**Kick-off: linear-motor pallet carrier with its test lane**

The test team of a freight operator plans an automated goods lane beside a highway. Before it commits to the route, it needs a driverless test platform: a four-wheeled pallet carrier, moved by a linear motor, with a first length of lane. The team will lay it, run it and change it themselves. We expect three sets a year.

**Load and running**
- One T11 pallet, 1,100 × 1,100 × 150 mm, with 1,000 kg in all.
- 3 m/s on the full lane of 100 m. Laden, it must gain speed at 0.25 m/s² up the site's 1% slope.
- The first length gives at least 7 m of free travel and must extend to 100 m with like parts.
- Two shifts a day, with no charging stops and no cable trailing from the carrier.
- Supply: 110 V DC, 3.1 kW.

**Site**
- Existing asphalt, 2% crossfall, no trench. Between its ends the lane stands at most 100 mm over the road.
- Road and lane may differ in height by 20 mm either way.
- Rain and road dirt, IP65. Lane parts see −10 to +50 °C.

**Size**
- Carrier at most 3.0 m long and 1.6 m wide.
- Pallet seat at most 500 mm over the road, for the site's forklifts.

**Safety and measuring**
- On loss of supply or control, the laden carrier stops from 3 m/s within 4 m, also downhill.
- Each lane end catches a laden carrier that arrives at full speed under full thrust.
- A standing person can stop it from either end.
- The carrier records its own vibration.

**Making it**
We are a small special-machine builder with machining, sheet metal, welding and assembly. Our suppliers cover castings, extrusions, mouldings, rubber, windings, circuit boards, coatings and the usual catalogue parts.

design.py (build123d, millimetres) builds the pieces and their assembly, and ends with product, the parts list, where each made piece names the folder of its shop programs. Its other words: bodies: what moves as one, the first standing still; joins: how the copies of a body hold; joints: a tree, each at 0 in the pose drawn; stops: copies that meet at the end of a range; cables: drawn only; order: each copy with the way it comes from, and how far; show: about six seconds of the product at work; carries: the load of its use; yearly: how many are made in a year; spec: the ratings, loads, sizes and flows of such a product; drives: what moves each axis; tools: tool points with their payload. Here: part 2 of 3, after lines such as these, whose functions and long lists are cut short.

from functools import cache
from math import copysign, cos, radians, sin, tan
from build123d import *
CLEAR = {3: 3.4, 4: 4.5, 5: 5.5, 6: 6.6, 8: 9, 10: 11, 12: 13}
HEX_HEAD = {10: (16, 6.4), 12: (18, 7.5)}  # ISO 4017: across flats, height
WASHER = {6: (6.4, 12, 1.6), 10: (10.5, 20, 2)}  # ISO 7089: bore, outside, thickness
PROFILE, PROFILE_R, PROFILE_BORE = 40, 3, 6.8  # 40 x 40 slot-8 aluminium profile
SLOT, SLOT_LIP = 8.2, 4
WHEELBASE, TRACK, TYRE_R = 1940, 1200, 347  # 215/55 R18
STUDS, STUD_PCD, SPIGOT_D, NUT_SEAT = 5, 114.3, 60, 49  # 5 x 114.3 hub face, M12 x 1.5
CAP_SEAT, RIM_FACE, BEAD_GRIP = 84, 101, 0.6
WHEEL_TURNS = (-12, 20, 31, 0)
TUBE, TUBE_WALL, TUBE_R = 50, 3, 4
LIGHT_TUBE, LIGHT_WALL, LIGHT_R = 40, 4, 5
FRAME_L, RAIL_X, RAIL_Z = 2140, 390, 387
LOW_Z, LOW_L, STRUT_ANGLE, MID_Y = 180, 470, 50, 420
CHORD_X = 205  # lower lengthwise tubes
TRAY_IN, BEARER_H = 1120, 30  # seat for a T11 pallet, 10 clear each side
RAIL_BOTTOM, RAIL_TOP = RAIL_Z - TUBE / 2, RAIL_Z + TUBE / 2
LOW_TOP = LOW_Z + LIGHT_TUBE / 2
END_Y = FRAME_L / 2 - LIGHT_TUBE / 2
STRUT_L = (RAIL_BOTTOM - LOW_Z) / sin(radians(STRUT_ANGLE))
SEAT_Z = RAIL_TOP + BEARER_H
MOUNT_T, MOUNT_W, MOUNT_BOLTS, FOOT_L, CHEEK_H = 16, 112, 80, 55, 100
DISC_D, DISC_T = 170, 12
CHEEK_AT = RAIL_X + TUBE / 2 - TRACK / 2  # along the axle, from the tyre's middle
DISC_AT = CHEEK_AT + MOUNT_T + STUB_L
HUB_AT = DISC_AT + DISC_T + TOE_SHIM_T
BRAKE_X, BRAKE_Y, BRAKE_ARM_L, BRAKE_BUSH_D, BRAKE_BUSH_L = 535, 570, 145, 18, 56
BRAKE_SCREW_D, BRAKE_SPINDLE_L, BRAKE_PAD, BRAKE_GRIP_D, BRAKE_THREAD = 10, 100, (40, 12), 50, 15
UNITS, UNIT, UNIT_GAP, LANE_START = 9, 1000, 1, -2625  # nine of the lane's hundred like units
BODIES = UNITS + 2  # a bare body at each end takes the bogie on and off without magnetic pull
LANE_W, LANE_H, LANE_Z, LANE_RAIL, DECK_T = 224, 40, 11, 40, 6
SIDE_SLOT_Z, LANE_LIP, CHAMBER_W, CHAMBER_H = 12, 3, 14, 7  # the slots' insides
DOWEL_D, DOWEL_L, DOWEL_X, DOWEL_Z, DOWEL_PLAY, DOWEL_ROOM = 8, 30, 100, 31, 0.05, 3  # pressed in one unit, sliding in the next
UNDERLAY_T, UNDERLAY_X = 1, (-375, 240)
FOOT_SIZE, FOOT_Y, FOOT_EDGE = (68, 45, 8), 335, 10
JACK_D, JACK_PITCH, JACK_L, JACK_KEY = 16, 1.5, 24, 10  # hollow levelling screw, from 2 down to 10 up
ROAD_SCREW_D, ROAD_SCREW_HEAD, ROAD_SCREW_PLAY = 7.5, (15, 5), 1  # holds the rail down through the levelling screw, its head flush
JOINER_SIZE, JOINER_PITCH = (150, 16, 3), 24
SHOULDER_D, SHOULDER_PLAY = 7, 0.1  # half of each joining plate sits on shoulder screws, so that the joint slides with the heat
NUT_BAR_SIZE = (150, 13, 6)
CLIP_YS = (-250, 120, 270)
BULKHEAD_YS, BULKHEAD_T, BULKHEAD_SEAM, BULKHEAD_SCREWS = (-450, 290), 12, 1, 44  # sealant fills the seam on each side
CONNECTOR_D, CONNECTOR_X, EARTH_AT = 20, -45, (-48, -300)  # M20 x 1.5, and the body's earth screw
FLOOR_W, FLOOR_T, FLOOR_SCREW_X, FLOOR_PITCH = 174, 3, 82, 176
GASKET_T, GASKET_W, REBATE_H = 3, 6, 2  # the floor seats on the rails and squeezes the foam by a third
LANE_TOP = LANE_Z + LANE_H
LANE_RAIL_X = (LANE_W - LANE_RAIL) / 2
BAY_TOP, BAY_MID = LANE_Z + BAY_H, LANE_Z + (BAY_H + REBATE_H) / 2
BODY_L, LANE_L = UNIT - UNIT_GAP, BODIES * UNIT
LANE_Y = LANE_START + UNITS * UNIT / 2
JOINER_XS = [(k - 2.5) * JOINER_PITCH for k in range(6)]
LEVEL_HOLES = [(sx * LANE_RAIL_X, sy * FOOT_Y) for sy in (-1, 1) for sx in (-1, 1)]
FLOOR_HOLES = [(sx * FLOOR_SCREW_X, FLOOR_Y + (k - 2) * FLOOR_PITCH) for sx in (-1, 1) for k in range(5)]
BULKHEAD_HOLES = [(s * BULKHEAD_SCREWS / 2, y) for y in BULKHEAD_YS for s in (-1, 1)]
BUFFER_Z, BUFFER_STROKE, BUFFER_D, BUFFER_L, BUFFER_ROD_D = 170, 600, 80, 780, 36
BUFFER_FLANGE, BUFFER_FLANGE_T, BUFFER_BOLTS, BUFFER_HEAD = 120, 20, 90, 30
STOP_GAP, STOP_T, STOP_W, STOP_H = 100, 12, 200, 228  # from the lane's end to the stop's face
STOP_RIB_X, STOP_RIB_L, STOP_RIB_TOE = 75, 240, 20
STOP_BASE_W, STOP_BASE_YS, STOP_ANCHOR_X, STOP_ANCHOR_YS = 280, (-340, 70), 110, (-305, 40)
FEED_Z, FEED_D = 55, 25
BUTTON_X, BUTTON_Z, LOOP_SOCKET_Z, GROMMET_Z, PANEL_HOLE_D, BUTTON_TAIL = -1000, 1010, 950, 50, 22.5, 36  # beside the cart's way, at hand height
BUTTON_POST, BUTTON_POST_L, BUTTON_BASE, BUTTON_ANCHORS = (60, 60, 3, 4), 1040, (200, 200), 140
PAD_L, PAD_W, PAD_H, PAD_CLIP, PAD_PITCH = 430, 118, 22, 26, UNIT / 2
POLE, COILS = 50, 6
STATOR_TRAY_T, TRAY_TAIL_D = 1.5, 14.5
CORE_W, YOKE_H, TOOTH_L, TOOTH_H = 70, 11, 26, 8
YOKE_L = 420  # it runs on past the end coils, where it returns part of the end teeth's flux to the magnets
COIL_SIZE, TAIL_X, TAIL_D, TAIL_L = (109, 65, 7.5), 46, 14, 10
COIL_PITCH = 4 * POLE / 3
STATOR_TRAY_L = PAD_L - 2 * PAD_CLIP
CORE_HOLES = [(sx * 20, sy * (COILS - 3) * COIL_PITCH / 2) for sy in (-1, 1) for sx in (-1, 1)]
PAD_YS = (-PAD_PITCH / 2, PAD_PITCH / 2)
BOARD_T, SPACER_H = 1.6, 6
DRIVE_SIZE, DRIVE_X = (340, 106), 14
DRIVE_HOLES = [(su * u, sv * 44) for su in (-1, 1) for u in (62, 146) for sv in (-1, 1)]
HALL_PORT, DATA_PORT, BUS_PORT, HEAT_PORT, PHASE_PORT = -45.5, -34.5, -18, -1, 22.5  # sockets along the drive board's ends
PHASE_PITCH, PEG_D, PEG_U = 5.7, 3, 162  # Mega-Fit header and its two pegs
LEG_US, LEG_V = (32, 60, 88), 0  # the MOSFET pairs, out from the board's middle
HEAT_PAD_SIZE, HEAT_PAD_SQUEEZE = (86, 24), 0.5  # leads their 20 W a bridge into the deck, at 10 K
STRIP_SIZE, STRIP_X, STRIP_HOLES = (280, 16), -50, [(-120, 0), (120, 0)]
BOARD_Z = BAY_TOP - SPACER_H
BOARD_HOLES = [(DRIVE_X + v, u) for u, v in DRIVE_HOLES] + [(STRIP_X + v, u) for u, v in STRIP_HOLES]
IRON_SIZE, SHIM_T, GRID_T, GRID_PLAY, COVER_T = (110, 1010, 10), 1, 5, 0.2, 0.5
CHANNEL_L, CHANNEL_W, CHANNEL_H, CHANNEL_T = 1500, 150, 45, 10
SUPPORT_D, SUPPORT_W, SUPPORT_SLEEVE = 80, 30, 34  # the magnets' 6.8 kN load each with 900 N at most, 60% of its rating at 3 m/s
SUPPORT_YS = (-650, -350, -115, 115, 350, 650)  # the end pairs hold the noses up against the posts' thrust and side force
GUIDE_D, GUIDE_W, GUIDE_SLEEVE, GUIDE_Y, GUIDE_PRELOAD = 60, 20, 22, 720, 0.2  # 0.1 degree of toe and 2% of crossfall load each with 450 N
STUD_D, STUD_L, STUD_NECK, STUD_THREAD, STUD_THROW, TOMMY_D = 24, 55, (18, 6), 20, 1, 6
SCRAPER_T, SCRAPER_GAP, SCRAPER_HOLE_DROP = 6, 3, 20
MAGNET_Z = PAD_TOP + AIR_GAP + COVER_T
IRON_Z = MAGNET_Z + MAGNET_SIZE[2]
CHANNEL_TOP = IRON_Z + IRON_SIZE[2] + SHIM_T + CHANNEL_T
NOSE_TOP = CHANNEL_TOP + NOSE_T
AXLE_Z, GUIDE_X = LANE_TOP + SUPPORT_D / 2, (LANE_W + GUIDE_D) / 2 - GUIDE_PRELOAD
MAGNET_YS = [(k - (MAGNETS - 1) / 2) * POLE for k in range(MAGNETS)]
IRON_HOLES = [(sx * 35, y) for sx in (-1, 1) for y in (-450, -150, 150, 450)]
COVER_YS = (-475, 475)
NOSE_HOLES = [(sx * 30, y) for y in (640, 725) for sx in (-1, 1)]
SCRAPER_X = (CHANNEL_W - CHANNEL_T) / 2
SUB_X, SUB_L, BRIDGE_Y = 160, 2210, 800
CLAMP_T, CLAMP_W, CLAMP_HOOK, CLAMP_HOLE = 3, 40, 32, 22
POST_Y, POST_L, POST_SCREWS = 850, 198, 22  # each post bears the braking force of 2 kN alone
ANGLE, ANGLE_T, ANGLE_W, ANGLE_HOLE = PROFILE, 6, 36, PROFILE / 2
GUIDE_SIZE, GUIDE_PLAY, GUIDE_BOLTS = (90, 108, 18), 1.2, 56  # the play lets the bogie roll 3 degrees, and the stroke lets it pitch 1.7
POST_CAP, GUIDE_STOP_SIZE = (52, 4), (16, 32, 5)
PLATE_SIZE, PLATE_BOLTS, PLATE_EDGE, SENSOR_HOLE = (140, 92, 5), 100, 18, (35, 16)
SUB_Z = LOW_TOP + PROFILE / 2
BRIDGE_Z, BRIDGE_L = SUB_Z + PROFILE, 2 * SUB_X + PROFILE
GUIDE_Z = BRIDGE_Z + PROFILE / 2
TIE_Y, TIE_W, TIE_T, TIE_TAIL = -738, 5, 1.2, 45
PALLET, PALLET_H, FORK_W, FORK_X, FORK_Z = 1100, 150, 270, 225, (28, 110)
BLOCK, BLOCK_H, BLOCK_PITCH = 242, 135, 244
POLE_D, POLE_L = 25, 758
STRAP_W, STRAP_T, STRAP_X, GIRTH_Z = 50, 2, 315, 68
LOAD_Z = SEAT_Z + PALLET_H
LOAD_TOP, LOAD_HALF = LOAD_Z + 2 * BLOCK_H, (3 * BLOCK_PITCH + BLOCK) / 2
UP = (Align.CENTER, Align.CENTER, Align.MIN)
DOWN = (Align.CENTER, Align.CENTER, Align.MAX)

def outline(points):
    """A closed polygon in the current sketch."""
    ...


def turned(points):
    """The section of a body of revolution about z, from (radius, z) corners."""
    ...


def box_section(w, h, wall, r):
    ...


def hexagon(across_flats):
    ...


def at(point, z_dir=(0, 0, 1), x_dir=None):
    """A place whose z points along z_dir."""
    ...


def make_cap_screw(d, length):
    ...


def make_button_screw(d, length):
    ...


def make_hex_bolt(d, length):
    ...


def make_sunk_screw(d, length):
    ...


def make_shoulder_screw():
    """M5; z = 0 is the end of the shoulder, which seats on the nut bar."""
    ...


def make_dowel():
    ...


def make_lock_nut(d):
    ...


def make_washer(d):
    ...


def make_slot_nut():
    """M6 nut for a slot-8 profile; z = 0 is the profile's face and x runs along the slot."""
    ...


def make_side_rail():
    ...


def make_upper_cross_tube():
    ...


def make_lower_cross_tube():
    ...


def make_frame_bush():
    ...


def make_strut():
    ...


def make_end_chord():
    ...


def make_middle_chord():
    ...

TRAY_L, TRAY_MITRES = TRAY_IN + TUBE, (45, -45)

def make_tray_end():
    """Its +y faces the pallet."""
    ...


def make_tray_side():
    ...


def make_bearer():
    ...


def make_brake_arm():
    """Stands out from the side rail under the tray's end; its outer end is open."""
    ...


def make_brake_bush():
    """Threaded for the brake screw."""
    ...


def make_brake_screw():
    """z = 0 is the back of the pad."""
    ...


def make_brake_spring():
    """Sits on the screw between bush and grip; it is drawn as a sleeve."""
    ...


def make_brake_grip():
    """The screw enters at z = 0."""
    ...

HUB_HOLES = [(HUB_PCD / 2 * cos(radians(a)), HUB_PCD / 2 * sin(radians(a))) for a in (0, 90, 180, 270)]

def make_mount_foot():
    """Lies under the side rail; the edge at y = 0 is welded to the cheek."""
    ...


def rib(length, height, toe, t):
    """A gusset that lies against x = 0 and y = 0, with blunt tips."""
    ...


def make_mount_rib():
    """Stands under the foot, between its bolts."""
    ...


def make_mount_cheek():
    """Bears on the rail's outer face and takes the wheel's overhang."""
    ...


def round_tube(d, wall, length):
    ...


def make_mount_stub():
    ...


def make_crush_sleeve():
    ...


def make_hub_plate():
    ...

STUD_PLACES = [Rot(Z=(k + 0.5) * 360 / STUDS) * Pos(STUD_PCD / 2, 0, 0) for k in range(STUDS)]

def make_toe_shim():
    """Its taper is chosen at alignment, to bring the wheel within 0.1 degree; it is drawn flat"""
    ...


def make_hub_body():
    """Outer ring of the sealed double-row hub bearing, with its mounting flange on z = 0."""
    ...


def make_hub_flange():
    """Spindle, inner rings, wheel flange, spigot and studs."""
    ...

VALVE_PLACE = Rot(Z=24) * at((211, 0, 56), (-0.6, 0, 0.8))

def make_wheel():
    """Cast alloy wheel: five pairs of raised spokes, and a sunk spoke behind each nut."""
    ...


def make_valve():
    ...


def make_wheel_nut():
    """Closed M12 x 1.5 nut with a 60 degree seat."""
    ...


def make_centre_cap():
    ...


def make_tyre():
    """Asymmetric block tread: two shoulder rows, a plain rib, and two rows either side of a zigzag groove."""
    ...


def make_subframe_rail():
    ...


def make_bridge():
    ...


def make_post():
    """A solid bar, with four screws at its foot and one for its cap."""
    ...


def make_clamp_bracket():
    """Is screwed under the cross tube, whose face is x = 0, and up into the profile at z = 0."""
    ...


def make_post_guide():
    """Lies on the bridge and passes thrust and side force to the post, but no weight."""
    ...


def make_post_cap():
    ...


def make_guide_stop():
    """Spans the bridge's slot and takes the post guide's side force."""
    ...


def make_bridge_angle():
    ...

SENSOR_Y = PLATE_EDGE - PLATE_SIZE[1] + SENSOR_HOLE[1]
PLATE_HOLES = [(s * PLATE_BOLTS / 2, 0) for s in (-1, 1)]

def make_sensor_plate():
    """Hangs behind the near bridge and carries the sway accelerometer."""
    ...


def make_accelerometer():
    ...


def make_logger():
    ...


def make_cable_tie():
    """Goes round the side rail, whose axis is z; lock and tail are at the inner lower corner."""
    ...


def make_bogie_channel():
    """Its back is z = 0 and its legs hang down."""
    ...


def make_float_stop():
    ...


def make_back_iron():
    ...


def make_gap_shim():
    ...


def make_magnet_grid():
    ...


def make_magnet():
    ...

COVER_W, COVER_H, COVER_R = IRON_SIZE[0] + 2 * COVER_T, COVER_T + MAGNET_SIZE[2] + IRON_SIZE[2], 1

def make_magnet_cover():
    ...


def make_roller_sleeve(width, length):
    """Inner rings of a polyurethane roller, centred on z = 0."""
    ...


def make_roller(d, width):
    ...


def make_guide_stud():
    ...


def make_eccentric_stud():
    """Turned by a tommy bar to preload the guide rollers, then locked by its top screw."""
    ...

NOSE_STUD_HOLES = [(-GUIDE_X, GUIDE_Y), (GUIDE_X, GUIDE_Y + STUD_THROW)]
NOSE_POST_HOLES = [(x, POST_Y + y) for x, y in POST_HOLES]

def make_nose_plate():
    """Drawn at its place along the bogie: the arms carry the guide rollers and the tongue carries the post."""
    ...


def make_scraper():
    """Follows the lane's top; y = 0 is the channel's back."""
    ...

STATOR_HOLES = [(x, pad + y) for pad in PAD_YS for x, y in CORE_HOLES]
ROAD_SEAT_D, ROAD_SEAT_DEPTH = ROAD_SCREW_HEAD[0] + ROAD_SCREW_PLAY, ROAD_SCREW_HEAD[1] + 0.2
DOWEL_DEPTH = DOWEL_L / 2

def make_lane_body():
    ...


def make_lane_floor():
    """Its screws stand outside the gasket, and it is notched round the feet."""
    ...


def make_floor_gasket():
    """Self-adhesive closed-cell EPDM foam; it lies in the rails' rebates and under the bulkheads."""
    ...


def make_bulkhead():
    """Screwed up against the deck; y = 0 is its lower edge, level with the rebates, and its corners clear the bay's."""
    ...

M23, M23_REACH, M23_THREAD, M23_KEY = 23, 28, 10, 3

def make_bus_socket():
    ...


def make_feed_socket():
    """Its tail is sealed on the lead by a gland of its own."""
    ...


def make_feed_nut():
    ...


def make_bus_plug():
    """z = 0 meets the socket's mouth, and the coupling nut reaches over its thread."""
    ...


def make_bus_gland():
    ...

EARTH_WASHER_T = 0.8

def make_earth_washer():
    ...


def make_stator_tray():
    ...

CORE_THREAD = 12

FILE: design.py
@cache
def make_stator_core():
    """z = 0 is the lane's deck, as for the coils and the potting."""
    with BuildPart() as core:
        with Locations((0, 0, STATOR_TRAY_T)):
            Box(CORE_W, YOKE_L, YOKE_H, align=UP)
            with GridLocations(1, COIL_PITCH, 1, COILS):
                Box(CORE_W, TOOTH_L, YOKE_H + TOOTH_H, align=UP)
            with Locations(*CORE_HOLES):
                Cylinder(2.5, CORE_THREAD, align=UP, mode=Mode.SUBTRACT)
    return core.part


@cache
def make_coil_pack():
    """Six layer-wound coils of 58 turns of 1.4 mm wire in star, their link bar, and the tail that leads phases and thermistor through the deck."""
    w, length, h = COIL_SIZE
    seat = STATOR_TRAY_T + YOKE_H
    with BuildPart() as pack:
        with BuildSketch(Plane.XY.offset(seat)):
            with GridLocations(1, COIL_PITCH, 1, COILS):
                RectangleRounded(w, length, 20)
                Rectangle(CORE_W + 1, TOOTH_L + 1, mode=Mode.SUBTRACT)
        extrude(amount=h)
        with Locations((TAIL_X, 0, seat)):
            Box(TAIL_D + 2, (COILS - 1) * COIL_PITCH + 10, 4, align=DOWN)
            Cylinder(TAIL_D / 2, seat + TAIL_L, align=DOWN)
    return pack.part


@cache
def make_potting():
    with BuildPart() as potting:
        with BuildSketch() as plan:
            Rectangle(PAD_W, PAD_L)
            chamfer(plan.vertices(), PAD_CLIP)
        extrude(amount=PAD_H)
        with Locations((0, 0, STATOR_TRAY_T)):
            Box(PAD_W, STATOR_TRAY_L, 2 * STATOR_TRAY_T, align=DOWN, mode=Mode.SUBTRACT)
            with Locations(*CORE_HOLES):
                Cylinder(3, CORE_THREAD + 1, align=UP, mode=Mode.SUBTRACT)
        with Locations((-PAD_W / 2, 0, 0), (PAD_W / 2, 0, 0)):
            Box(2 * STATOR_TRAY_T, STATOR_TRAY_L, 4 * STATOR_TRAY_T, align=UP, mode=Mode.SUBTRACT)
        add([make_stator_tray(), make_stator_core(), make_coil_pack()], mode=Mode.SUBTRACT)
    return potting.part


def bare_board(size, holes):
    with BuildPart() as board:
        with BuildSketch():
            RectangleRounded(*size, 2)
        extrude(amount=BOARD_T)
        with Locations(*holes):
            Hole(1.6)
    return board.part


@cache
def make_drive_board():
    with BuildPart() as board:
        add(bare_board(DRIVE_SIZE, DRIVE_HOLES))
        with Locations((0, PHASE_PORT)):
            with GridLocations(2 * PEG_U, 2 * PHASE_PITCH, 2, 2):
                Hole(PEG_D / 2)
    return board.part


@cache
def make_sensor_strip():
    return bare_board(STRIP_SIZE, STRIP_HOLES)


@cache
def make_spacer():
    return round_tube(6, 1.4, SPACER_H)


@cache
def make_heat_pad():
    with BuildPart() as pad:
        Box(*HEAT_PAD_SIZE, SPACER_H + HEAT_PAD_SQUEEZE, align=UP)
    return pad.part


@cache
def make_levelling_screw():
    """Stands on z = 0; a key turns it from above, through the rail."""
    with BuildPart() as screw:
        Cylinder(JACK_D / 2, JACK_L, align=UP)
        extrude(hexagon(JACK_KEY), JACK_L, mode=Mode.SUBTRACT)
    return screw.part


@cache
def make_road_screw():
    """z = 0 is the road; the 110 mm that are set in it with resin are left out"""
    (head_d, head_h), seat = ROAD_SCREW_HEAD, LANE_TOP - ROAD_SEAT_DEPTH
    with BuildPart() as screw:
        revolve(turned([(0, 0), (ROAD_SCREW_D / 2, 0), (ROAD_SCREW_D / 2, seat), (head_d / 2, seat), (head_d / 2, seat + head_h - 0.5), (head_d / 2 - 0.5, seat + head_h), (0, seat + head_h)]), Axis.Z)
        extrude(Plane.XY.offset(seat + head_h) * hexagon(5), -3.5, mode=Mode.SUBTRACT)
    return screw.part


@cache
def make_levelling_foot():
    """Spreads the levelling screw's load on the road; the road screw passes at the origin."""
    length, w, h = FOOT_SIZE
    with BuildPart() as foot:
        with BuildSketch():
            with Locations((length / 2 - FOOT_EDGE, 0)):
                RectangleRounded(length, w, 5)
        extrude(amount=h)
        Hole(CLEAR[8] / 2)
    return foot.part


def drilled_bar(size, diameters):
    length, w, t = size
    with BuildPart() as bar:
        with BuildSketch():
            RectangleRounded(length, w, 2)
        extrude(amount=t)
        for x, d in zip(JOINER_XS, diameters):
            with Locations((x, 0)):
                Hole(d / 2)
    return bar.part


@cache
def make_joining_plate():
    return drilled_bar(JOINER_SIZE, 3 * [CLEAR[5]] + 3 * [SHOULDER_D + 0.5])


@cache
def make_nut_bar():
    return drilled_bar(NUT_BAR_SIZE, 6 * [5])


CLIP_EYE = (7, -10.5)  # the cable's middle: out from the rail's face, and up from its slot


@cache
def make_cable_clip():
    """Nylon clip for a slot-8 rail; z points out of the rail and y up."""
    out, up = CLIP_EYE
    with BuildPart() as clip:
        with BuildSketch(Plane.YZ):
            outline([(-6, -6), (6, -6), (6, -LANE_LIP), (3.9, -LANE_LIP), (3.9, 0), (6, 0), (6, 3), (up + 5, 3), (up + 4, out + 4), (up - 4, out + 4), (up - 4, 0), (-3.9, 0), (-3.9, -LANE_LIP), (-6, -LANE_LIP)])
            with Locations((up, out)):
                Circle(2.6, mode=Mode.SUBTRACT)
        extrude(amount=5, both=True)
    return clip.part


# ================================================================ Lane ends: y points into the lane from the stop's face
BUFFER_HOLES = [(sx * BUFFER_BOLTS / 2, sy * BUFFER_BOLTS / 2) for sy in (-1, 1) for sx in (-1, 1)]
STOP_ANCHOR_HOLES = [(s * STOP_ANCHOR_X, y) for y in STOP_ANCHOR_YS for s in (-1, 1)]
BUTTON_ANCHOR_HOLES = [(sx * BUTTON_ANCHORS / 2, sy * BUTTON_ANCHORS / 2) for sy in (-1, 1) for sx in (-1, 1)]
POST_HOLE_ZS = [(-1, BUTTON_Z), (-1, LOOP_SOCKET_Z), (1, GROMMET_Z)]  # wall, height over the road
ANCHOR_HOLE_D, PISTON_D, PISTON_L = 14, 60, 30


@cache
def make_end_stop():
    """The face plate; y = 0 is the road. Its buffer meets the carrier's frame, so that no knock goes through the bogie's posts."""
    with BuildPart() as stop:
        with BuildSketch() as face:
            with Locations((0, STOP_T)):
                Rectangle(STOP_W, STOP_H, align=(Align.CENTER, Align.MIN))
            fillet(face.vertices().group_by(Axis.Y)[-1], 12)
        extrude(amount=STOP_T)
        with Locations((0, BUFFER_Z)):
            Hole(BUFFER_D / 2 + 1)
            with Locations(*BUFFER_HOLES):
                Hole(CLEAR[12] / 2)
        with Locations((0, FEED_Z)):
            Hole(FEED_D / 2 + 0.25)
    return stop.part


@cache
def make_stop_rib():
    return rib(STOP_RIB_L, STOP_H - STOP_T, STOP_RIB_TOE, STOP_T)


@cache
def make_stop_base():
    with BuildPart() as base:
        with BuildSketch():
            with Locations((0, sum(STOP_BASE_YS) / 2)):
                RectangleRounded(STOP_BASE_W, STOP_BASE_YS[1] - STOP_BASE_YS[0], 12)
        extrude(amount=STOP_T)
        with Locations(*STOP_ANCHOR_HOLES):
            Hole(ANCHOR_HOLE_D / 2)
    return base.part


@cache
def make_anchor():
    """z = 0 is the road; the 190 mm that are set in it with resin are left out"""
    flats, height = HEX_HEAD[12]
    with BuildPart() as anchor:
        revolve(turned([(0, 0), (6, 0), (6, STOP_T), (13, STOP_T), (13, STOP_T + 2), (0, STOP_T + 2)]), Axis.Z)
        extrude(Plane.XY.offset(STOP_T + 2) * hexagon(flats), height)
    return anchor.part


@cache
def make_buffer():
    """The flange bears on z = 0 and the cylinder goes back through the stop."""
    with BuildPart() as buffer:
        with BuildSketch():
            RectangleRounded(BUFFER_FLANGE, BUFFER_FLANGE, 10)
        extrude(amount=BUFFER_FLANGE_T)
        Cylinder(BUFFER_D / 2, BUFFER_L, align=DOWN)
        chamfer(buffer.faces().sort_by(Axis.Z)[0].edges(), 3)
        Cylinder(PISTON_D / 2 + 0.05, BUFFER_STROKE + PISTON_L, align=DOWN, mode=Mode.SUBTRACT)
        Cylinder(BUFFER_ROD_D / 2 + 0.05, BUFFER_FLANGE_T, align=UP, mode=Mode.SUBTRACT)
        with Locations(*BUFFER_HOLES):
            Hole(CLEAR[12] / 2)
    return buffer.part


@cache
def make_buffer_rod():
    neck, r = BUFFER_FLANGE_T + BUFFER_STROKE, BUFFER_D / 2
    with BuildPart() as rod:
        revolve(turned([(0, -PISTON_L), (PISTON_D / 2, -PISTON_L), (PISTON_D / 2, 0), (BUFFER_ROD_D / 2, 0), (BUFFER_ROD_D / 2, neck), (r, neck),
                        (r, neck + BUFFER_HEAD - 3), (r - 3, neck + BUFFER_HEAD), (0, neck + BUFFER_HEAD)]), Axis.Z)
    return rod.part


@cache
def make_button_base():
    """The hole in the middle drains the post."""
    with BuildPart() as base:
        with BuildSketch():
            RectangleRounded(*BUTTON_BASE, 12)
        extrude(amount=STOP_T)
        with Locations((0, 0), *BUTTON_ANCHOR_HOLES):
            Hole(ANCHOR_HOLE_D / 2)
    return base.part


@cache
def make_button_post():
    """z = 0 is the road."""
    side, _, wall, _ = BUTTON_POST
    with BuildPart() as post:
        extrude(Plane.XY.offset(STOP_T) * box_section(*BUTTON_POST), BUTTON_POST_L)
        with Locations(*[at((s * side / 2, 0, z), (s, 0, 0)) for s, z in POST_HOLE_ZS]):
            Hole(PANEL_HOLE_D / 2, 2 * wall)
    return post.part


@cache
def make_tube_plug():
    side, _, wall, r = BUTTON_POST
    with BuildPart() as plug:
        with BuildSketch():
            RectangleRounded(side, side, r)
        extrude(amount=4)
        extrude(box_section(side - 2 * wall, side - 2 * wall, 0.9, r - wall), -14)
    return plug.part


@cache
def make_grommet():
    """The wall's outer face is z = 0."""
    r, wall = PANEL_HOLE_D / 2, BUTTON_POST[2]
    with BuildPart() as grommet:
        revolve(turned([(6, 2), (r + 2, 2), (r + 2, 0), (r, 0), (r, -wall), (r + 0.8, -wall), (r - 1, -wall - 3), (6, -wall - 3)]), Axis.Z)
    return grommet.part


PANEL_BARREL = [(0, -BUTTON_TAIL), (10.5, -BUTTON_TAIL), (10.5, -14), (11, -14), (11, 0), (15, 0)]


@cache
def make_stop_button():
    """22 mm mushroom button; the panel's face is z = 0."""
    with BuildPart() as button:
        revolve(turned([*PANEL_BARREL, (15, 6), (9, 8), (9, 16), (20, 17), (20, 23), (12, 28), (0, 29)]), Axis.Z)
    return button.part


@cache
def make_loop_socket():
    """M12 socket for a 22 mm panel hole."""
    with BuildPart() as socket:
        revolve(turned([*PANEL_BARREL, (15, 3), (7.5, 3), (7.5, 12), (6, 12), (6, 4), (0, 4)]), Axis.Z)
    return socket.part


@cache
def make_button_nut():
    return round_tube(29, 3.5, 6)


@cache
def make_underlay():
    with BuildPart() as sheet:
        with Locations((UNDERLAY_X[0], 0)):
            Box(UNDERLAY_X[1] - UNDERLAY_X[0], LANE_L, UNDERLAY_T, align=(Align.MIN, Align.CENTER, Align.MIN))
        with GridLocations(1, UNIT, 1, BODIES):
            with Locations(*LEVEL_HOLES):
                Hole(CLEAR[8] / 2)
    return sheet.part


# ================================================================ Test load
@cache
def make_pallet():
    low, high = FORK_Z
    with BuildPart() as pallet:
        with BuildSketch():
            RectangleRounded(PALLET, PALLET, 8)
        extrude(amount=PALLET_H)
        for face in (Plane.XZ, Plane.YZ):
            with BuildSketch(face):
                with Locations((-FORK_X, (low + high) / 2), (FORK_X, (low + high) / 2)):
                    Rectangle(FORK_W, high - low)
            extrude(amount=PALLET, both=True, mode=Mode.SUBTRACT)
        with GridLocations(2 * FORK_X, 2 * FORK_X, 2, 2):
            Box(FORK_W - 10, FORK_W - 10, low, align=UP, mode=Mode.SUBTRACT)
        with PolarLocations(PALLET / 2, 4):
            with Locations(*[(0, s * FORK_X + (k - 3) * FORK_W / 7, high + 19) for s in (-1, 1) for k in range(7)]):
                Box(60, FORK_W / 7 - 4, 26, mode=Mode.SUBTRACT)
    return pallet.part


@cache
def make_ballast_block():
    with BuildPart() as block:
        Box(BLOCK, BLOCK, BLOCK_H, align=UP)
        fillet(block.edges(), 16)
        for s in (-1, 1):
            with BuildSketch(Plane.XZ.offset(s * BLOCK / 2)):
                with Locations((0, BLOCK_H - 40)):
                    RectangleRounded(112, 36, 8)
            extrude(amount=30, both=True, mode=Mode.SUBTRACT)
        Hole(POLE_D / 2 + 0.5)
    return block.part


@cache
def make_pole():
    return round_tube(POLE_D, 1.5, POLE_L)


@cache
def make_lashing_strap():
    """Runs over the blocks and back through a fork opening; z = 0 is the pallet's top."""
    top, under, edge = 2 * BLOCK_H, FORK_Z[1] - PALLET_H, PALLET / 2
    with BuildPart() as strap:
        with BuildSketch(Plane.YZ):
            for t, mode in ((STRAP_T, Mode.ADD), (0, Mode.SUBTRACT)):
                half = [(edge + t, under - t), (edge + t, t / 4), (LOAD_HALF + 2 + t, top - 10 + t / 2), (LOAD_HALF - 10 + t / 2, top + t)]
                Polygon(*half, *[(-y, z) for y, z in reversed(half)], align=None, mode=mode)
        extrude(amount=STRAP_W / 2, both=True)
    return strap.part


def girth_section(gap):
    with BuildSketch() as section:
        RectangleRounded(2 * (LOAD_HALF + gap + STRAP_T), 2 * (LOAD_HALF + gap + STRAP_T), 16 + gap + STRAP_T)
        RectangleRounded(2 * (LOAD_HALF + gap), 2 * (LOAD_HALF + gap), 16 + gap, mode=Mode.SUBTRACT)
    return section.sketch


@cache
def make_girth_strap():
    with BuildPart() as strap:
        extrude(girth_section(0), STRAP_W / 2, both=True)
    return strap.part


@cache
def make_strap_sleeve():
    with BuildPart() as sleeve:
        Box(STRAP_T, 410, STRAP_W + 10, align=(Align.MAX, Align.CENTER, Align.CENTER))
    return sleeve.part


SPOOL_Z, SPOOL_R, ROLL_R = 32, 11, 28


@cache
def make_ratchet():
    """Lies closed on its strap, with the spool over the origin."""
    with BuildPart() as ratchet:
        with BuildSketch(Plane.YZ):
            outline([(-22, 0), (150, 0), (150, 16), (70, 22), (165, 44), (165, 60), (0, 56), (-22, 44)])
            with Locations((0, SPOOL_Z)):
                Circle(27)
        extrude(amount=STRAP_W / 2 + 8, both=True)
        with Locations((0, 60, 3)):
            Box(STRAP_W + 4, 240, 80, align=UP, mode=Mode.SUBTRACT)
        with Locations(at((0, 0, SPOOL_Z), (1, 0, 0))):
            Cylinder(SPOOL_R, STRAP_W + 24)
        with Locations(at((0, 155, 51), (1, 0, 0))):
            Cylinder(7, STRAP_W + 8)
    return ratchet.part


@cache
def make_webbing_roll():
    with BuildPart() as roll:
        Cylinder(ROLL_R, STRAP_W)
        Hole(SPOOL_R)
    return roll.part


@cache
def make_webbing_tail():
    """The free end leaves the spool in a loop, is coiled behind the handle, and trails off along the strap."""
    coil_y, coil_r = 215, 36
    with BuildPart() as tail:
        with BuildSketch(Plane.YZ):
            with BuildLine():
                Spline((-6, SPOOL_Z + ROLL_R - 1), (-16, 78), (14, 110), (90, 96), (coil_y, 2 * coil_r - 4))
                Spline((coil_y + 10, 2 * coil_r - 12), (380, 42), (570, 44), (820, STRAP_T))
            trace(line_width=STRAP_T)
            with Locations((coil_y, coil_r)):
                Circle(coil_r)
        extrude(amount=STRAP_W / 2, both=True)
    return tail.part


@cache
def make_webbing_hank():
    """The girth strap's free end, folded in five layers and knotted round itself."""
    with BuildPart() as hank:
        for x, y, z, layer, twist in ((-200, -200, 25, 10, 0), (-140, -110, 45, 18, 0), (-90, -55, 66, 16, 14), (-10, -30, 74, 14, -12), (120, -30, 68, 13, 10), (235, -35, 58, 11, -16), (284, 20, 20, 8, 0)):
            with BuildSketch(Plane.YZ.offset(x)):
                with Locations(Pos(y, z) * Rot(Z=twist)):
                    with Locations(*[(7 * (-1) ** k, (k - 2) * layer) for k in range(5)]):
                        Rectangle(STRAP_W + 10, layer)
        loft(ruled=True)
        for x, z, r, lean in ((205, 53, 53, 0.35), (236, 66, 50, -0.3)):
            with BuildPart(at((x, -35, z), (1, 0, lean))):
                Cylinder(r, 38)
                fillet(edges().filter_by(GeomType.CIRCLE), 12)
    return hank.part


# ================================================================ Places
ALONG_X, ALONG_Y = Rot(X=90), Rot(Z=90) * Rot(X=90)  # a tube laid across or along the lane, underside down
SIDES = (-1, 1)
ENDS = [Rot(Z=180), Rot(Z=0)]  # near, far
CORNERS = [(sx, sy) for sy in SIDES for sx in SIDES]
AXLES = [at((sx * TRACK / 2, sy * WHEELBASE / 2, TYRE_R), (sx, 0, 0), (0, 0, 1)) for sx, sy in CORNERS]
WHEELS = [axle * Rot(Z=turn) for axle, turn in zip(AXLES, WHEEL_TURNS)]
MOUNT_BOLT_PLACES = [Pos(sx * RAIL_X, sy * WHEELBASE / 2 + s * MOUNT_BOLTS / 2) for sx, sy in CORNERS for s in SIDES]
FRAME_YS = (-END_Y, -MID_Y, MID_Y, END_Y)
STRUTS = [Pos(0, y, LOW_Z) * Rot(Z=90 - s * 90) * ALONG_X * Pos(LOW_L / 2, 0) * Rot(Z=STRUT_ANGLE) * Pos(STRUT_L / 2, 0) for y in FRAME_YS for s in SIDES]
FLIP = Rot(X=180)

CLAMPS = [end * Pos(s * SUB_X, FRAME_L / 2, LOW_TOP) * Rot(Z=90) for end in ENDS for s in SIDES]
CLAMP_SLOTS = [clamp * Pos(CLAMP_HOLE, 0) * FLIP for clamp in CLAMPS]
BRIDGE_ANGLES = [end * Pos(s * SUB_X, BRIDGE_Y, SUB_Z + PROFILE / 2) * Rot(Z=turn) * Pos(0, PROFILE / 2) for turn in (180, 0) for end in ENDS for s in SIDES]
RAIL_SLOTS = [angle * Pos(0, ANGLE_HOLE) * Rot(Z=90) for angle in BRIDGE_ANGLES]
BRIDGE_SLOTS = [angle * at((0, 0, ANGLE_HOLE), (0, 1, 0), (1, 0, 0)) for angle in BRIDGE_ANGLES]
GUIDE_SLOTS = [end * Pos(s * GUIDE_BOLTS / 2, BRIDGE_Y, GUIDE_Z) for end in ENDS for s in SIDES]
SIDE_STOPS = [end * Pos(s * (GUIDE_SIZE[0] + GUIDE_STOP_SIZE[0]) / 2, BRIDGE_Y, GUIDE_Z) for end in ENDS for s in SIDES]
BUSHES = [Pos(s * SUB_X, y, LOW_TOP) * Rot(Z=90) * FLIP for y in FRAME_YS for s in SIDES]
MID_BUSHES, END_BUSHES = BUSHES[2:6], BUSHES[:2] + BUSHES[6:]
PLATE_PLACE = at((0, PROFILE / 2 - BRIDGE_Y, BRIDGE_Z), (0, 1, 0), (-1, 0, 0))
PLATE_SLOTS = [PLATE_PLACE * Pos(*hole) for hole in PLATE_HOLES]
SWAY_PLACE = PLATE_PLACE * Pos(SENSOR_HOLE[0], SENSOR_Y)
SHAKE_PLACE, LOGGER_PLACE = Pos(RAIL_X, -760, RAIL_BOTTOM) * Rot(Y=180), Pos(-20, -MID_Y, RAIL_TOP)
BRAKES = [at((-BRAKE_X, s * (BRAKE_Y + BRAKE_BUSH_L / 2), RAIL_Z), (0, s, 0)) for s in SIDES]

SUPPORTS = [at((s * LANE_RAIL_X, y, AXLE_Z), (s, 0, 0)) for y in SUPPORT_YS for s in SIDES]
GUIDES = [end * Pos(s * GUIDE_X, GUIDE_Y, CHANNEL_TOP - STUD_L - GUIDE_SLEEVE / 2) * Rot(Z=90 + s * 90) for end in ENDS for s in SIDES]

BODY_YS = [LANE_START + (k - 0.5) * UNIT for k in range(BODIES)]
BODY_PLACES = [Pos(0, y) for y in BODY_YS]
UNIT_YS, UNIT_PLACES = BODY_YS[1:-1], BODY_PLACES[1:-1]
PADS = [unit * Pos(0, y, LANE_TOP) for unit in UNIT_PLACES for y in PAD_YS]
HANGING = at((0, 0, BOARD_Z), (0, 0, -1), (0, 1, 0))
FLOOR_Z = LANE_Z - FLOOR_T
FOOT_TOP = UNDERLAY_T + FOOT_SIZE[2]
INLET = at((CONNECTOR_X, BULKHEAD_YS[0] - BULKHEAD_T / 2, BAY_MID), (0, -1, 0))
OUTLET = at((CONNECTOR_X, BULKHEAD_YS[1] + BULKHEAD_T / 2, BAY_MID), (0, 1, 0), (1, 0, 0))
EARTH = Pos(*EARTH_AT, BAY_TOP) * FLIP


def rail_face(side, y):
    """On the side slot of the lane: z out of the rail, y up."""
    return at((side * LANE_W / 2, y, LANE_Z + SIDE_SLOT_Z), (side, 0, 0), (0, side, 0))


JOINERS = [rail_face(s, y + UNIT / 2) for y in BODY_YS[:-1] for s in SIDES]
STOP_YS = [LANE_Y + s * (LANE_L / 2 + STOP_GAP) for s in SIDES]
STOPS = [Pos(0, y) * turn for y, turn in zip(STOP_YS, ENDS[::-1])]
BUFFERS = [stop * at((0, 0, BUFFER_Z), (0, 1, 0), (1, 0, 0)) for stop in STOPS]
FEEDS = [stop * at((0, -STOP_T, FEED_Z), (0, -1, 0)) for stop in STOPS]
BUTTON_POSTS = [Pos(BUTTON_X, y) for y in STOP_YS]
BUTTONS, LOOP_SOCKETS, GROMMETS = ([post * at((s * BUTTON_POST[0] / 2, 0, z), (s, 0, 0)) for post in BUTTON_POSTS] for s, z in POST_HOLE_ZS)

STACKS = [((i - 1.5) * BLOCK_PITCH, (j - 1.5) * BLOCK_PITCH) for j in range(4) for i in range(4)]
RATCHETS = [Pos(s * STRAP_X, -340, LOAD_TOP + STRAP_T) for s in SIDES]

if __name__ == "__main__":
    assembly = Compound(children=[
        Pos(0, LANE_Y) * make_underlay(),  # Underlay-1
        *[unit * Pos(Z=LANE_Z) * make_lane_body() for unit in BODY_PLACES],  # Lane body
        *[unit * at((s * DOWEL_X, BODY_L / 2 - DOWEL_DEPTH, LANE_Z + DOWEL_Z), (0, 1, 0)) * make_dowel() for unit in BODY_PLACES[:-1] for s in SIDES],  # Dowel
        *[pad * make_stator_tray() for pad in PADS],  # Stator tray
        *[pad * make_stator_core() for pad in PADS],  # Stator core
        *[pad * make_coil_pack() for pad in PADS],  # Coil pack
        *[pad * make_potting() for pad in PADS],  # Stator potting
        *[unit * Pos(x, y, BAY_TOP) * FLIP * make_button_screw(5, 16) for unit in UNIT_PLACES for x, y in STATOR_HOLES],  # Stator screw
        *[unit * Pos(x, y, BOARD_Z) * make_spacer() for unit in UNIT_PLACES for x, y in BOARD_HOLES],  # Board spacer
        *[unit * Pos(DRIVE_X + LEG_V, s * LEG_US[1], BOARD_Z) * Rot(Z=90) * make_heat_pad() for unit in UNIT_PLACES for s in SIDES],  # Heat pad
        *[unit * Pos(DRIVE_X, 0) * HANGING * make_drive_board() for unit in UNIT_PLACES],  # Drive board
        *[unit * Pos(STRIP_X, 0) * HANGING * make_sensor_strip() for unit in UNIT_PLACES],  # Sensor strip
        *[unit * Pos(x, y, BOARD_Z - BOARD_T) * FLIP * make_cap_screw(3, 12) for unit in UNIT_PLACES for x, y in BOARD_HOLES],  # Board screw
        *[unit * EARTH * make_earth_washer() for unit in UNIT_PLACES],  # Earth washer
        *[unit * EARTH * Pos(Z=EARTH_WASHER_T) * make_button_screw(4, 6) for unit in UNIT_PLACES],  # Earth screw
        *[unit * Pos(0, y, LANE_Z + REBATE_H) * Rot(X=90) * make_bulkhead() for unit in UNIT_PLACES for y in BULKHEAD_YS],  # Bulkhead
        *[unit * Pos(x, y, LANE_TOP) * make_sunk_screw(4, 16) for unit in UNIT_PLACES for x, y in BULKHEAD_HOLES],  # Bulkhead screw
        *[unit * INLET * make_bus_socket() for unit in UNIT_PLACES],  # Bus socket
        *[unit * INLET * Pos(Z=M23_REACH) * make_bus_plug() for unit in UNIT_PLACES],  # Bus plug
        *[unit * OUTLET * make_bus_gland() for unit in UNIT_PLACES],  # Bus gland
        *[unit * Pos(Z=LANE_Z) * make_floor_gasket() for unit in UNIT_PLACES],  # Floor gasket
        *[unit * Pos(Z=FLOOR_Z) * make_lane_floor() for unit in UNIT_PLACES],  # Lane floor
        *[unit * Pos(x, y, FLOOR_Z) * FLIP * make_button_screw(4, 10) for unit in UNIT_PLACES for x, y in FLOOR_HOLES],  # Floor screw
        *[unit * Pos(x, y, FOOT_TOP) * make_levelling_screw() for unit in BODY_PLACES for x, y in LEVEL_HOLES],  # Levelling screw
        *[unit * Pos(x, y, UNDERLAY_T) * Rot(Z=180 * (x < 0)) * make_levelling_foot() for unit in BODY_PLACES for x, y in LEVEL_HOLES],  # Levelling foot
        *[unit * Pos(x, y) * make_road_screw() for unit in BODY_PLACES for x, y in LEVEL_HOLES],  # Road screw
        *[rail_face(-1, y + dy) * make_cable_clip() for y in BODY_YS for dy in CLIP_YS],  # Cable clip
        *[face * Pos(Z=-LANE_LIP - NUT_BAR_SIZE[2]) * make_nut_bar() for face in JOINERS],  # Nut bar
        *[face * make_joining_plate() for face in JOINERS],  # Joining plate
        *[face * Pos(x, 0, JOINER_SIZE[2]) * make_button_screw(5, 12) for face in JOINERS for x in JOINER_XS[:3]],  # Joining screw
        *[face * Pos(x, 0, -LANE_LIP) * make_shoulder_screw() for face in JOINERS for x in JOINER_XS[3:]],  # Shoulder screw

        *[stop * make_stop_base() for stop in STOPS],  # Stop base
        *[stop * Rot(X=90) * make_end_stop() for stop in STOPS],  # End stop
        *[stop * at((s * STOP_RIB_X + STOP_T / 2, -STOP_T, STOP_T), (-1, 0, 0), (0, -1, 0)) * make_stop_rib() for stop in STOPS for s in SIDES],  # Stop rib
        *[stop * Pos(x, y) * make_anchor() for stop in STOPS for x, y in STOP_ANCHOR_HOLES],  # Stop anchor
        *[place * make_buffer() for place in BUFFERS],  # Buffer
        *[place * make_buffer_rod() for place in BUFFERS],  # Buffer rod
        *[place * Pos(x, y, BUFFER_FLANGE_T) * make_hex_bolt(12, 50) for place in BUFFERS for x, y in BUFFER_HOLES],  # Buffer screw
        *[place * Pos(x, y, -STOP_T) * FLIP * make_lock_nut(12) for place in BUFFERS for x, y in BUFFER_HOLES],  # Buffer nut
        *[place * make_feed_socket() for place in FEEDS],  # Feed socket
        *[place * Pos(Z=-STOP_T) * FLIP * make_feed_nut() for place in FEEDS],  # Feed nut
        *[post * make_button_base() for post in BUTTON_POSTS],  # Button base
        *[post * make_button_post() for post in BUTTON_POSTS],  # Button post
        *[post * Pos(x, y) * make_anchor() for post in BUTTON_POSTS for x, y in BUTTON_ANCHOR_HOLES],  # Button anchor
        *[place * make_stop_button() for place in BUTTONS],  # Stop button
        *[place * make_loop_socket() for place in LOOP_SOCKETS],  # Loop socket
        *[place * Pos(Z=-BUTTON_POST[2]) * FLIP * make_button_nut() for place in BUTTONS + LOOP_SOCKETS],  # Button nut
        *[place * make_grommet() for place in GROMMETS],  # Grommet

        *[post * Pos(Z=STOP_T + BUTTON_POST_L) * make_tube_plug() for post in BUTTON_POSTS],  # Tube plug

        Pos(Z=CHANNEL_TOP) * make_bogie_channel(),  # Bogie channel-1
        Pos(Z=IRON_Z + IRON_SIZE[2]) * make_gap_shim(),  # Gap shim-1
        Pos(Z=IRON_Z) * make_back_iron(),  # Back iron-1
        Pos(Z=IRON_Z - GRID_T) * make_magnet_grid(),  # Magnet grid-1
        *[Pos(0, y, MAGNET_Z) * make_magnet() for y in MAGNET_YS],  # Magnet
        Pos(Z=MAGNET_Z - COVER_T) * make_magnet_cover(),  # Magnet cover-1
        *[at((s * COVER_W / 2, y, IRON_Z + IRON_SIZE[2] / 2), (s, 0, 0)) * make_button_screw(4, 8) for s in SIDES for y in COVER_YS],  # Cover screw
        *[Pos(x, y, CHANNEL_TOP) * make_cap_screw(6, 20) for x, y in IRON_HOLES],  # Iron screw
        *[place * make_roller_sleeve(SUPPORT_W, SUPPORT_SLEEVE) for place in SUPPORTS],  # Support roller sleeve
        *[place * make_roller(SUPPORT_D, SUPPORT_W) for place in SUPPORTS],  # Support roller
        *[place * Pos(Z=SUPPORT_SLEEVE / 2) * make_cap_screw(10, 45) for place in SUPPORTS],  # Support axle
        *[end * Pos(Z=CHANNEL_TOP) * make_nose_plate() for end in ENDS],  # Nose plate
        *[end * Pos(x, y, NOSE_TOP) * make_cap_screw(8, 25) for end in ENDS for x, y in NOSE_HOLES],  # Nose screw
        *[end * Pos(-GUIDE_X, GUIDE_Y, CHANNEL_TOP) * make_guide_stud() for end in ENDS],  # Guide stud
        *[end * Pos(GUIDE_X, GUIDE_Y, CHANNEL_TOP) * Rot(Z=90) * make_eccentric_stud() for end in ENDS],  # Eccentric stud
        *[end * Pos(x, y, NOSE_TOP) * make_cap_screw(10, 30) for end in ENDS for x, y in NOSE_STUD_HOLES],  # Stud screw
        *[place * make_roller_sleeve(GUIDE_W, GUIDE_SLEEVE) for place in GUIDES],  # Guide roller sleeve
        *[place * make_roller(GUIDE_D, GUIDE_W) for place in GUIDES],  # Guide roller
        *[place * FLIP * Pos(Z=GUIDE_SLEEVE / 2) * make_cap_screw(10, 40) for place in GUIDES],  # Guide axle
        *[end * at((0, CHANNEL_L / 2, CHANNEL_TOP), (0, 1, 0), (-1, 0, 0)) * make_scraper() for end in ENDS],  # Scraper
        *[end * at((s * SCRAPER_X, CHANNEL_L / 2 + SCRAPER_T, CHANNEL_TOP - SCRAPER_HOLE_DROP), (0, 1, 0)) * make_button_screw(5, 16) for end in ENDS for s in SIDES],  # Scraper screw
        *[end * Pos(0, POST_Y, NOSE_TOP) * make_post() for end in ENDS],  # Post
        *[end * Pos(x, y, CHANNEL_TOP) * FLIP * make_cap_screw(8, 35) for end in ENDS for x, y in NOSE_POST_HOLES],  # Post screw
        *[end * Pos(0, MID_Y, CHANNEL_TOP) * make_float_stop() for end in ENDS],  # Float stop
        *[end * Pos(0, POST_Y, NOSE_TOP + POST_L) * make_post_cap() for end in ENDS],  # Post cap
        *[end * Pos(0, POST_Y, NOSE_TOP + POST_L + POST_CAP[1]) * make_button_screw(8, 20) for end in ENDS],  # Post cap screw

        *[Pos(s * RAIL_X, 0, RAIL_Z) * ALONG_Y * make_side_rail() for s in SIDES],  # Side rail
        *[Pos(0, s * (FRAME_L - TUBE) / 2, RAIL_Z) * ALONG_X * make_upper_cross_tube() for s in SIDES],  # Upper cross tube
        *[Pos(0, y, LOW_Z) * ALONG_X * make_lower_cross_tube() for y in FRAME_YS],  # Lower cross tube
        *[place * make_frame_bush() for place in BUSHES],  # Frame bush
        *[place * make_strut() for place in STRUTS],  # Strut
        *[Pos(sx * CHORD_X, sy * (END_Y + MID_Y) / 2, LOW_Z) * ALONG_Y * make_end_chord() for sx, sy in CORNERS],  # End chord
        *[Pos(s * CHORD_X, 0, LOW_Z) * ALONG_Y * make_middle_chord() for s in SIDES],  # Middle chord
        *[Rot(Z=turn) * Pos(0, -TRAY_L / 2, RAIL_TOP + TUBE / 2) * make_tray_end() for turn in (0, 180)],  # Tray end
        *[Rot(Z=turn) * Pos(0, -TRAY_L / 2, RAIL_TOP + TUBE / 2) * make_tray_side() for turn in (270, 90)],  # Tray side
        *[Pos(0, y, RAIL_TOP + BEARER_H / 2) * ALONG_X * make_bearer() for y in (-MID_Y, 0, MID_Y)],  # Bearer
        *[Pos(-RAIL_X - (TUBE + BRAKE_ARM_L) / 2, s * BRAKE_Y, RAIL_Z) * make_brake_arm() for s in SIDES],  # Brake arm
        *[place * Pos(Z=-BRAKE_BUSH_L) * make_brake_bush() for place in BRAKES],  # Brake bush
        *[place * make_brake_screw() for place in BRAKES],  # Brake screw
        *[place * Pos(Z=-BRAKE_BUSH_L) * FLIP * make_brake_spring() for place in BRAKES],  # Brake spring
        *[place * Pos(Z=BRAKE_THREAD - BRAKE_SPINDLE_L) * make_brake_grip() for place in BRAKES],  # Brake grip
        *[Pos(sx * (RAIL_X + TUBE / 2), sy * WHEELBASE / 2, RAIL_BOTTOM - MOUNT_T) * Rot(Z=sx * 90) * make_mount_foot() for sx, sy in CORNERS],  # Mount foot
        *[at((sx * (RAIL_X + TUBE / 2), sy * WHEELBASE / 2 + sx * MOUNT_T / 2, RAIL_BOTTOM - MOUNT_T), (0, -sx, 0), (-sx, 0, 0)) * make_mount_rib() for sx, sy in CORNERS],  # Mount rib
        *[axle * Pos(Z=CHEEK_AT) * make_mount_cheek() for axle in AXLES],  # Mount cheek
        *[axle * Pos(Z=CHEEK_AT + MOUNT_T) * make_mount_stub() for axle in AXLES],  # Mount stub
        *[axle * Pos(Z=DISC_AT) * make_hub_plate() for axle in AXLES],  # Hub plate
        *[place * Pos(Z=RAIL_BOTTOM + TUBE_WALL) * make_crush_sleeve() for place in MOUNT_BOLT_PLACES],  # Crush sleeve
        *[place * Pos(Z=RAIL_BOTTOM - MOUNT_T) * FLIP * make_hex_bolt(10, 100) for place in MOUNT_BOLT_PLACES],  # Mount bolt
        *[place * Pos(Z=RAIL_TOP) * make_washer(10) for place in MOUNT_BOLT_PLACES],  # Mount washer
        *[place * Pos(Z=RAIL_TOP + WASHER[10][2]) * make_lock_nut(10) for place in MOUNT_BOLT_PLACES],  # Mount nut
        *[axle * Pos(Z=DISC_AT + DISC_T) * make_toe_shim() for axle in AXLES],  # Toe shim
        *[axle * Pos(Z=HUB_AT) * make_hub_body() for axle in AXLES],  # Hub body
        *[axle * Pos(x, y, DISC_AT) * FLIP * make_hex_bolt(12, 25) for axle in AXLES for x, y in HUB_HOLES],  # Hub bolt
        *[wheel * Pos(Z=HUB_AT) * make_hub_flange() for wheel in WHEELS],  # Hub flange
        *[wheel * make_wheel() for wheel in WHEELS],  # Wheel
        *[wheel * Rot(X=90 + sx * 90) * make_tyre() for wheel, (sx, _) in zip(WHEELS, CORNERS)],  # Tyre
        *[wheel * VALVE_PLACE * make_valve() for wheel in WHEELS],  # Valve
        *[wheel * place * Pos(Z=NUT_SEAT) * make_wheel_nut() for wheel in WHEELS for place in STUD_PLACES],  # Wheel nut
        *[wheel * Pos(Z=CAP_SEAT) * make_centre_cap() for wheel in WHEELS],  # Centre cap

        *[Pos(s * SUB_X, 0, SUB_Z) * ALONG_Y * make_subframe_rail() for s in SIDES],  # Subframe rail
        *[place * make_clamp_bracket() for place in CLAMPS],  # Clamp bracket
        *[place * Pos(Z=CLAMP_T) * make_cap_screw(6, 12) for place in CLAMP_SLOTS],  # Clamp screw
        *[place * make_slot_nut() for place in BUSHES],  # Rail nut
        *[place * Pos(Z=LIGHT_TUBE) * make_cap_screw(6, 50) for place in MID_BUSHES],  # Rail screw
        *[place * Pos(Z=LIGHT_TUBE + CLAMP_T) * make_washer(6) for place in END_BUSHES],  # Rail end washer
        *[place * Pos(Z=LIGHT_TUBE + CLAMP_T + WASHER[6][2]) * make_cap_screw(6, 55) for place in END_BUSHES],  # Rail end screw
        *[end * Pos(0, BRIDGE_Y, BRIDGE_Z) * ALONG_X * make_bridge() for end in ENDS],  # Bridge
        *[place * make_bridge_angle() for place in BRIDGE_ANGLES],  # Bridge angle
        *[place * Pos(Z=ANGLE_T) * make_cap_screw(6, 16) for place in RAIL_SLOTS + BRIDGE_SLOTS],  # Bridge screw
        *[end * Pos(0, BRIDGE_Y, GUIDE_Z) * make_post_guide() for end in ENDS],  # Post guide
        *[place * Pos(Z=GUIDE_SIZE[2] + WASHER[6][2]) * make_cap_screw(6, 30) for place in GUIDE_SLOTS],  # Guide screw
        *[place * Pos(Z=GUIDE_SIZE[2]) * make_washer(6) for place in GUIDE_SLOTS],  # Subframe washer
        *[place * make_guide_stop() for place in SIDE_STOPS],  # Guide stop
        *[place * Pos(Z=GUIDE_STOP_SIZE[2]) * make_cap_screw(6, 16) for place in SIDE_STOPS],  # Guide stop screw
        *[place * make_slot_nut() for place in CLAMP_SLOTS + RAIL_SLOTS + GUIDE_SLOTS + PLATE_SLOTS + BRIDGE_SLOTS + SIDE_STOPS],  # Slot nut
        PLATE_PLACE * make_sensor_plate(),  # Sensor plate-1
        *[place * Pos(Z=PLATE_SIZE[2]) * make_cap_screw(6, 16) for place in PLATE_SLOTS],  # Plate screw
        SWAY_PLACE * Pos(Z=PLATE_SIZE[2]) * make_accelerometer(),  # Accelerometer-1
        SWAY_PLACE * FLIP * make_button_screw(5, 12),  # Accelerometer screw-1
        SHAKE_PLACE * make_accelerometer(),  # Accelerometer-2
        LOGGER_PLACE * make_logger(),  # Logger-1
        Pos(RAIL_X, TIE_Y, RAIL_Z) * Rot(X=90) * make_cable_tie(),  # Cable tie-1

        Pos(Z=SEAT_Z) * make_pallet(),  # Pallet-1
        *[Pos(x, y, LOAD_Z + layer * BLOCK_H) * make_ballast_block() for layer in range(2) for x, y in STACKS],  # Ballast block
        *[Pos(x, y, LOAD_Z) * make_pole() for x, y in STACKS if max(abs(x), abs(y)) > BLOCK_PITCH],  # Pole
        Pos(Z=LOAD_Z + GIRTH_Z) * make_girth_strap(),  # Girth strap-1
        Pos(-LOAD_HALF - STRAP_T, -160, LOAD_Z + GIRTH_Z) * make_strap_sleeve(),  # Strap sleeve-1
        *[Pos(s * STRAP_X, 0, LOAD_Z) * make_lashing_strap() for s in SIDES],  # Lashing strap
        *[place * make_ratchet() for place in RATCHETS],  # Ratchet
        *[place * at((0, 0, SPOOL_Z), (1, 0, 0)) * make_webbing_roll() for place in RATCHETS],  # Webbing roll
        RATCHETS[0] * make_webbing_tail(),  # Webbing tail-1
        Pos(Z=LOAD_TOP) * make_webbing_hank(),  # Webbing hank-1
    ])


# ================================================================ Product
def copies(name, count, batch=0):
    """The names of one batch of count copies."""
    return [f"{name}-{batch * count + k + 1}" for k in range(count)]


def pair(a, i, b, j, how):
    return [f"{a}-{i + 1}", f"{b}-{j + 1}", how]


def put(names, way=None, travel=60, **more):
    return {"put": names, **({"from": list(way), "travel": travel} if way else {}), **more}


def made(name, material, finish):
    return {name: {"folder": name.lower().replace(" ", "_"), "material": material, "finish": finish}}


def bought(what, material, finish, grams, **more):
    return {"bought": what, "material": material, "finish": finish, "grams": grams, **more}


def thread(d, pitch, x, y, z0, z1, male=False):
    return {"male": male, "d": d, "pitch": pitch, "from": [x, y, z0], "to": [x, y, z1]}


def spot(place):
    return list(place.position)


def way_of(place, sign=1):
    return [round(sign * v, 6) for v in Plane(place).z_dir]


STAINLESS, ALLOY, SHEET_ALLOY, EXTRUSION = "stainless steel 304", "aluminium 6061-T6", "aluminium 5052-H32", "aluminium 6063-T6"
STEEL, ACETAL = "mild steel S235", "acetal (POM)"
FRAME_PIECES = {"Side rail": 2, "Upper cross tube": 2, "Lower cross tube": 4, "Frame bush": 8, "Strut": 8, "End chord": 4, "Middle chord": 2, "Tray end": 2, "Tray side": 2, "Bearer": 3,
                "Brake arm": 2, "Brake bush": 2}
MOUNT_PIECES = {"Mount foot": 4, "Mount rib": 4, "Mount cheek": 4, "Mount stub": 4, "Hub plate": 4, "Crush sleeve": 8}
STOP_PIECES = ("End stop", "Stop rib", "Stop base", "Button post", "Button base")
HUB = "sealed car hub bearing unit, non-driven, 5 x 114.3"
SUPPORT_ROLLER = "cast polyurethane roller 80 x 30 on sealed ball bearings, 1.5 kN at 11 km/h"
GUIDE_ROLLER = "cast polyurethane roller 60 x 20 on sealed ball bearings, 0.7 kN at 11 km/h, 1.4 kN static"
BUFFER = "hydraulic crane buffer with gas spring return and front flange, stroke 600, metered for 1,300 kg at 3 m/s"
M23_POLES = "IP67, keyed, 3 x 30 A + PE + 4 x 7 A, 630 V"
RATCHET = "ratchet lashing strap 50 mm"
ROAD_WHEEL = "cast alloy wheel 18 x 7J ET35, 5 x 114.3, with its 215/55 R18 tyre, TR413 valve and centre cap, mounted and balanced"
SLOT_NUT = bought("M6 nut for slot 8", STEEL, "zinc steel", 9, threads=[thread(6, 1, 0, 0, -1, -SLOT_LIP - 4.5)])
CONNECTOR_THREAD = [thread(CONNECTOR_D, 1.5, 0, 0, 0, -BULKHEAD_T, True)]
M23_MALE = [thread(M23, 1, 0, 0, M23_REACH, M23_REACH - M23_THREAD, True)]
BARREL_THREAD = [thread(22, 1, 0, 0, 0, -14, True)]
STANDARD = {
    "Stator screw": "ISO7380 M5x16", "Board screw": "ISO4762 M3x12", "Floor screw": "ISO7380 M4x10", "Bulkhead screw": "ISO10642 M4x16",
    "Earth screw": "ISO7380 M4x6", "Dowel": "ISO2338 8x30", "Joining screw": "ISO7380 M5x12", "Buffer screw": "ISO4017 M12x50", "Buffer nut": "ISO7040 M12",
    "Cover screw": "ISO7380 M4x8", "Iron screw": "ISO4762 M6x20", "Support axle": "ISO4762 M10x45", "Nose screw": "ISO4762 M8x25",
    "Stud screw": "ISO4762 M10x30", "Guide axle": "ISO4762 M10x40", "Scraper screw": "ISO7380 M5x16", "Post screw": "ISO4762 M8x35",
    "Post cap screw": "ISO7380 M8x20", "Mount bolt": "ISO4017 M10x100", "Mount washer": "ISO7089 M10",
    "Hub bolt": "ISO4017 M12x25", "Clamp screw": "ISO4762 M6x12", "Bridge screw": "ISO4762 M6x16", "Guide screw": "ISO4762 M6x30",
    "Subframe washer": "ISO7089 M6", "Plate screw": "ISO4762 M6x16", "Accelerometer screw": "ISO7380 M5x12",
    "Guide stop screw": "ISO4762 M6x16", "Rail screw": "ISO4762 M6x50", "Rail end screw": "ISO4762 M6x55", "Rail end washer": "ISO7089 M6",
}
pieces = {
    **{name: {"bought": size, "finish": "zinc steel"} for name, size in STANDARD.items()},
    **{k: v for name in {**FRAME_PIECES, **MOUNT_PIECES} for k, v in made(name, STAINLESS, "stainless steel").items()},
    **made("Subframe rail", EXTRUSION, "aluminium"), **made("Bridge", EXTRUSION, "aluminium"), **made("Post", ALLOY, "aluminium"),
    **made("Clamp bracket", SHEET_ALLOY, "aluminium"), **made("Sensor plate", SHEET_ALLOY, "aluminium"), **made("Post guide", ACETAL, "black plastic"),
    **made("Post cap", STAINLESS, "stainless steel"), **made("Guide stop", STAINLESS, "stainless steel"),
    **made("Bridge angle", EXTRUSION, "aluminium"),
    **made("Bogie channel", ALLOY, "aluminium"), **made("Nose plate", ALLOY, "aluminium"), **made("Scraper", ACETAL, "black plastic"),
    **made("Back iron", STEEL, "zinc steel"), **made("Gap shim", SHEET_ALLOY, "aluminium"), **made("Magnet grid", SHEET_ALLOY, "aluminium"),
    **made("Magnet cover", STAINLESS, "stainless steel"), **made("Guide stud", STAINLESS, "stainless steel"), **made("Eccentric stud", STAINLESS, "stainless steel"),
    **made("Lane body", EXTRUSION, "aluminium"), **made("Lane floor", SHEET_ALLOY, "aluminium"), **made("Floor gasket", "foam", "black rubber"),
    **made("Bulkhead", ALLOY, "aluminium"), **made("Stator tray", SHEET_ALLOY, "aluminium"), **made("Levelling foot", SHEET_ALLOY, "#b8303c paint"),
    **made("Drive board", "FR4", "green plastic"), **made("Sensor strip", "FR4", "green plastic"),
    **made("Joining plate", STAINLESS, "stainless steel"), **made("Nut bar", STAINLESS, "stainless steel"),
    **{k: v for name in STOP_PIECES for k, v in made(name, STEEL, "#e0b020 paint").items()},
    "Stator core": bought("linear motor stator core, bonded stack of M400-50A laminations", "electrical steel M400-50A", "blackened steel", 3150,
                          threads=[thread(5, 0.8, x, y, STATOR_TRAY_T, STATOR_TRAY_T + CORE_THREAD) for x, y in CORE_HOLES]),
    "Coil pack": bought("linear motor winding, three-phase 110 V 14 A, with thermistor", "copper", "copper", 1430),
    "Stator potting": bought("black epoxy potting resin", "resin", "#33364a plastic", 500),
    "Magnet": bought("neodymium magnet N42, 100 x 44 x 10, nickel plated", "steel", "chrome", 330),
    "Board spacer": bought("nylon spacer 6 x 3.2 x 6", "PA6", "white plastic", 0.2),
    "Heat pad": bought("self-adhesive thermal gap pad 86 x 24 x 6.5, 3 W/mK, insulating", "silicone", "grey rubber", 35),
    "Earth washer": bought("serrated earthing washer M4", STAINLESS, "stainless steel", 0.3),
    "Bus plug": bought(f"M23 cable plug, {M23_POLES}", "zinc", "chrome", 130, threads=[thread(M23, 1, 0, 0, -M23_THREAD, 0)]),
    "Bus socket": bought(f"M23 panel socket, M20 x 1.5 with O-ring, {M23_POLES}", "zinc", "chrome", 60, threads=CONNECTOR_THREAD + M23_MALE),
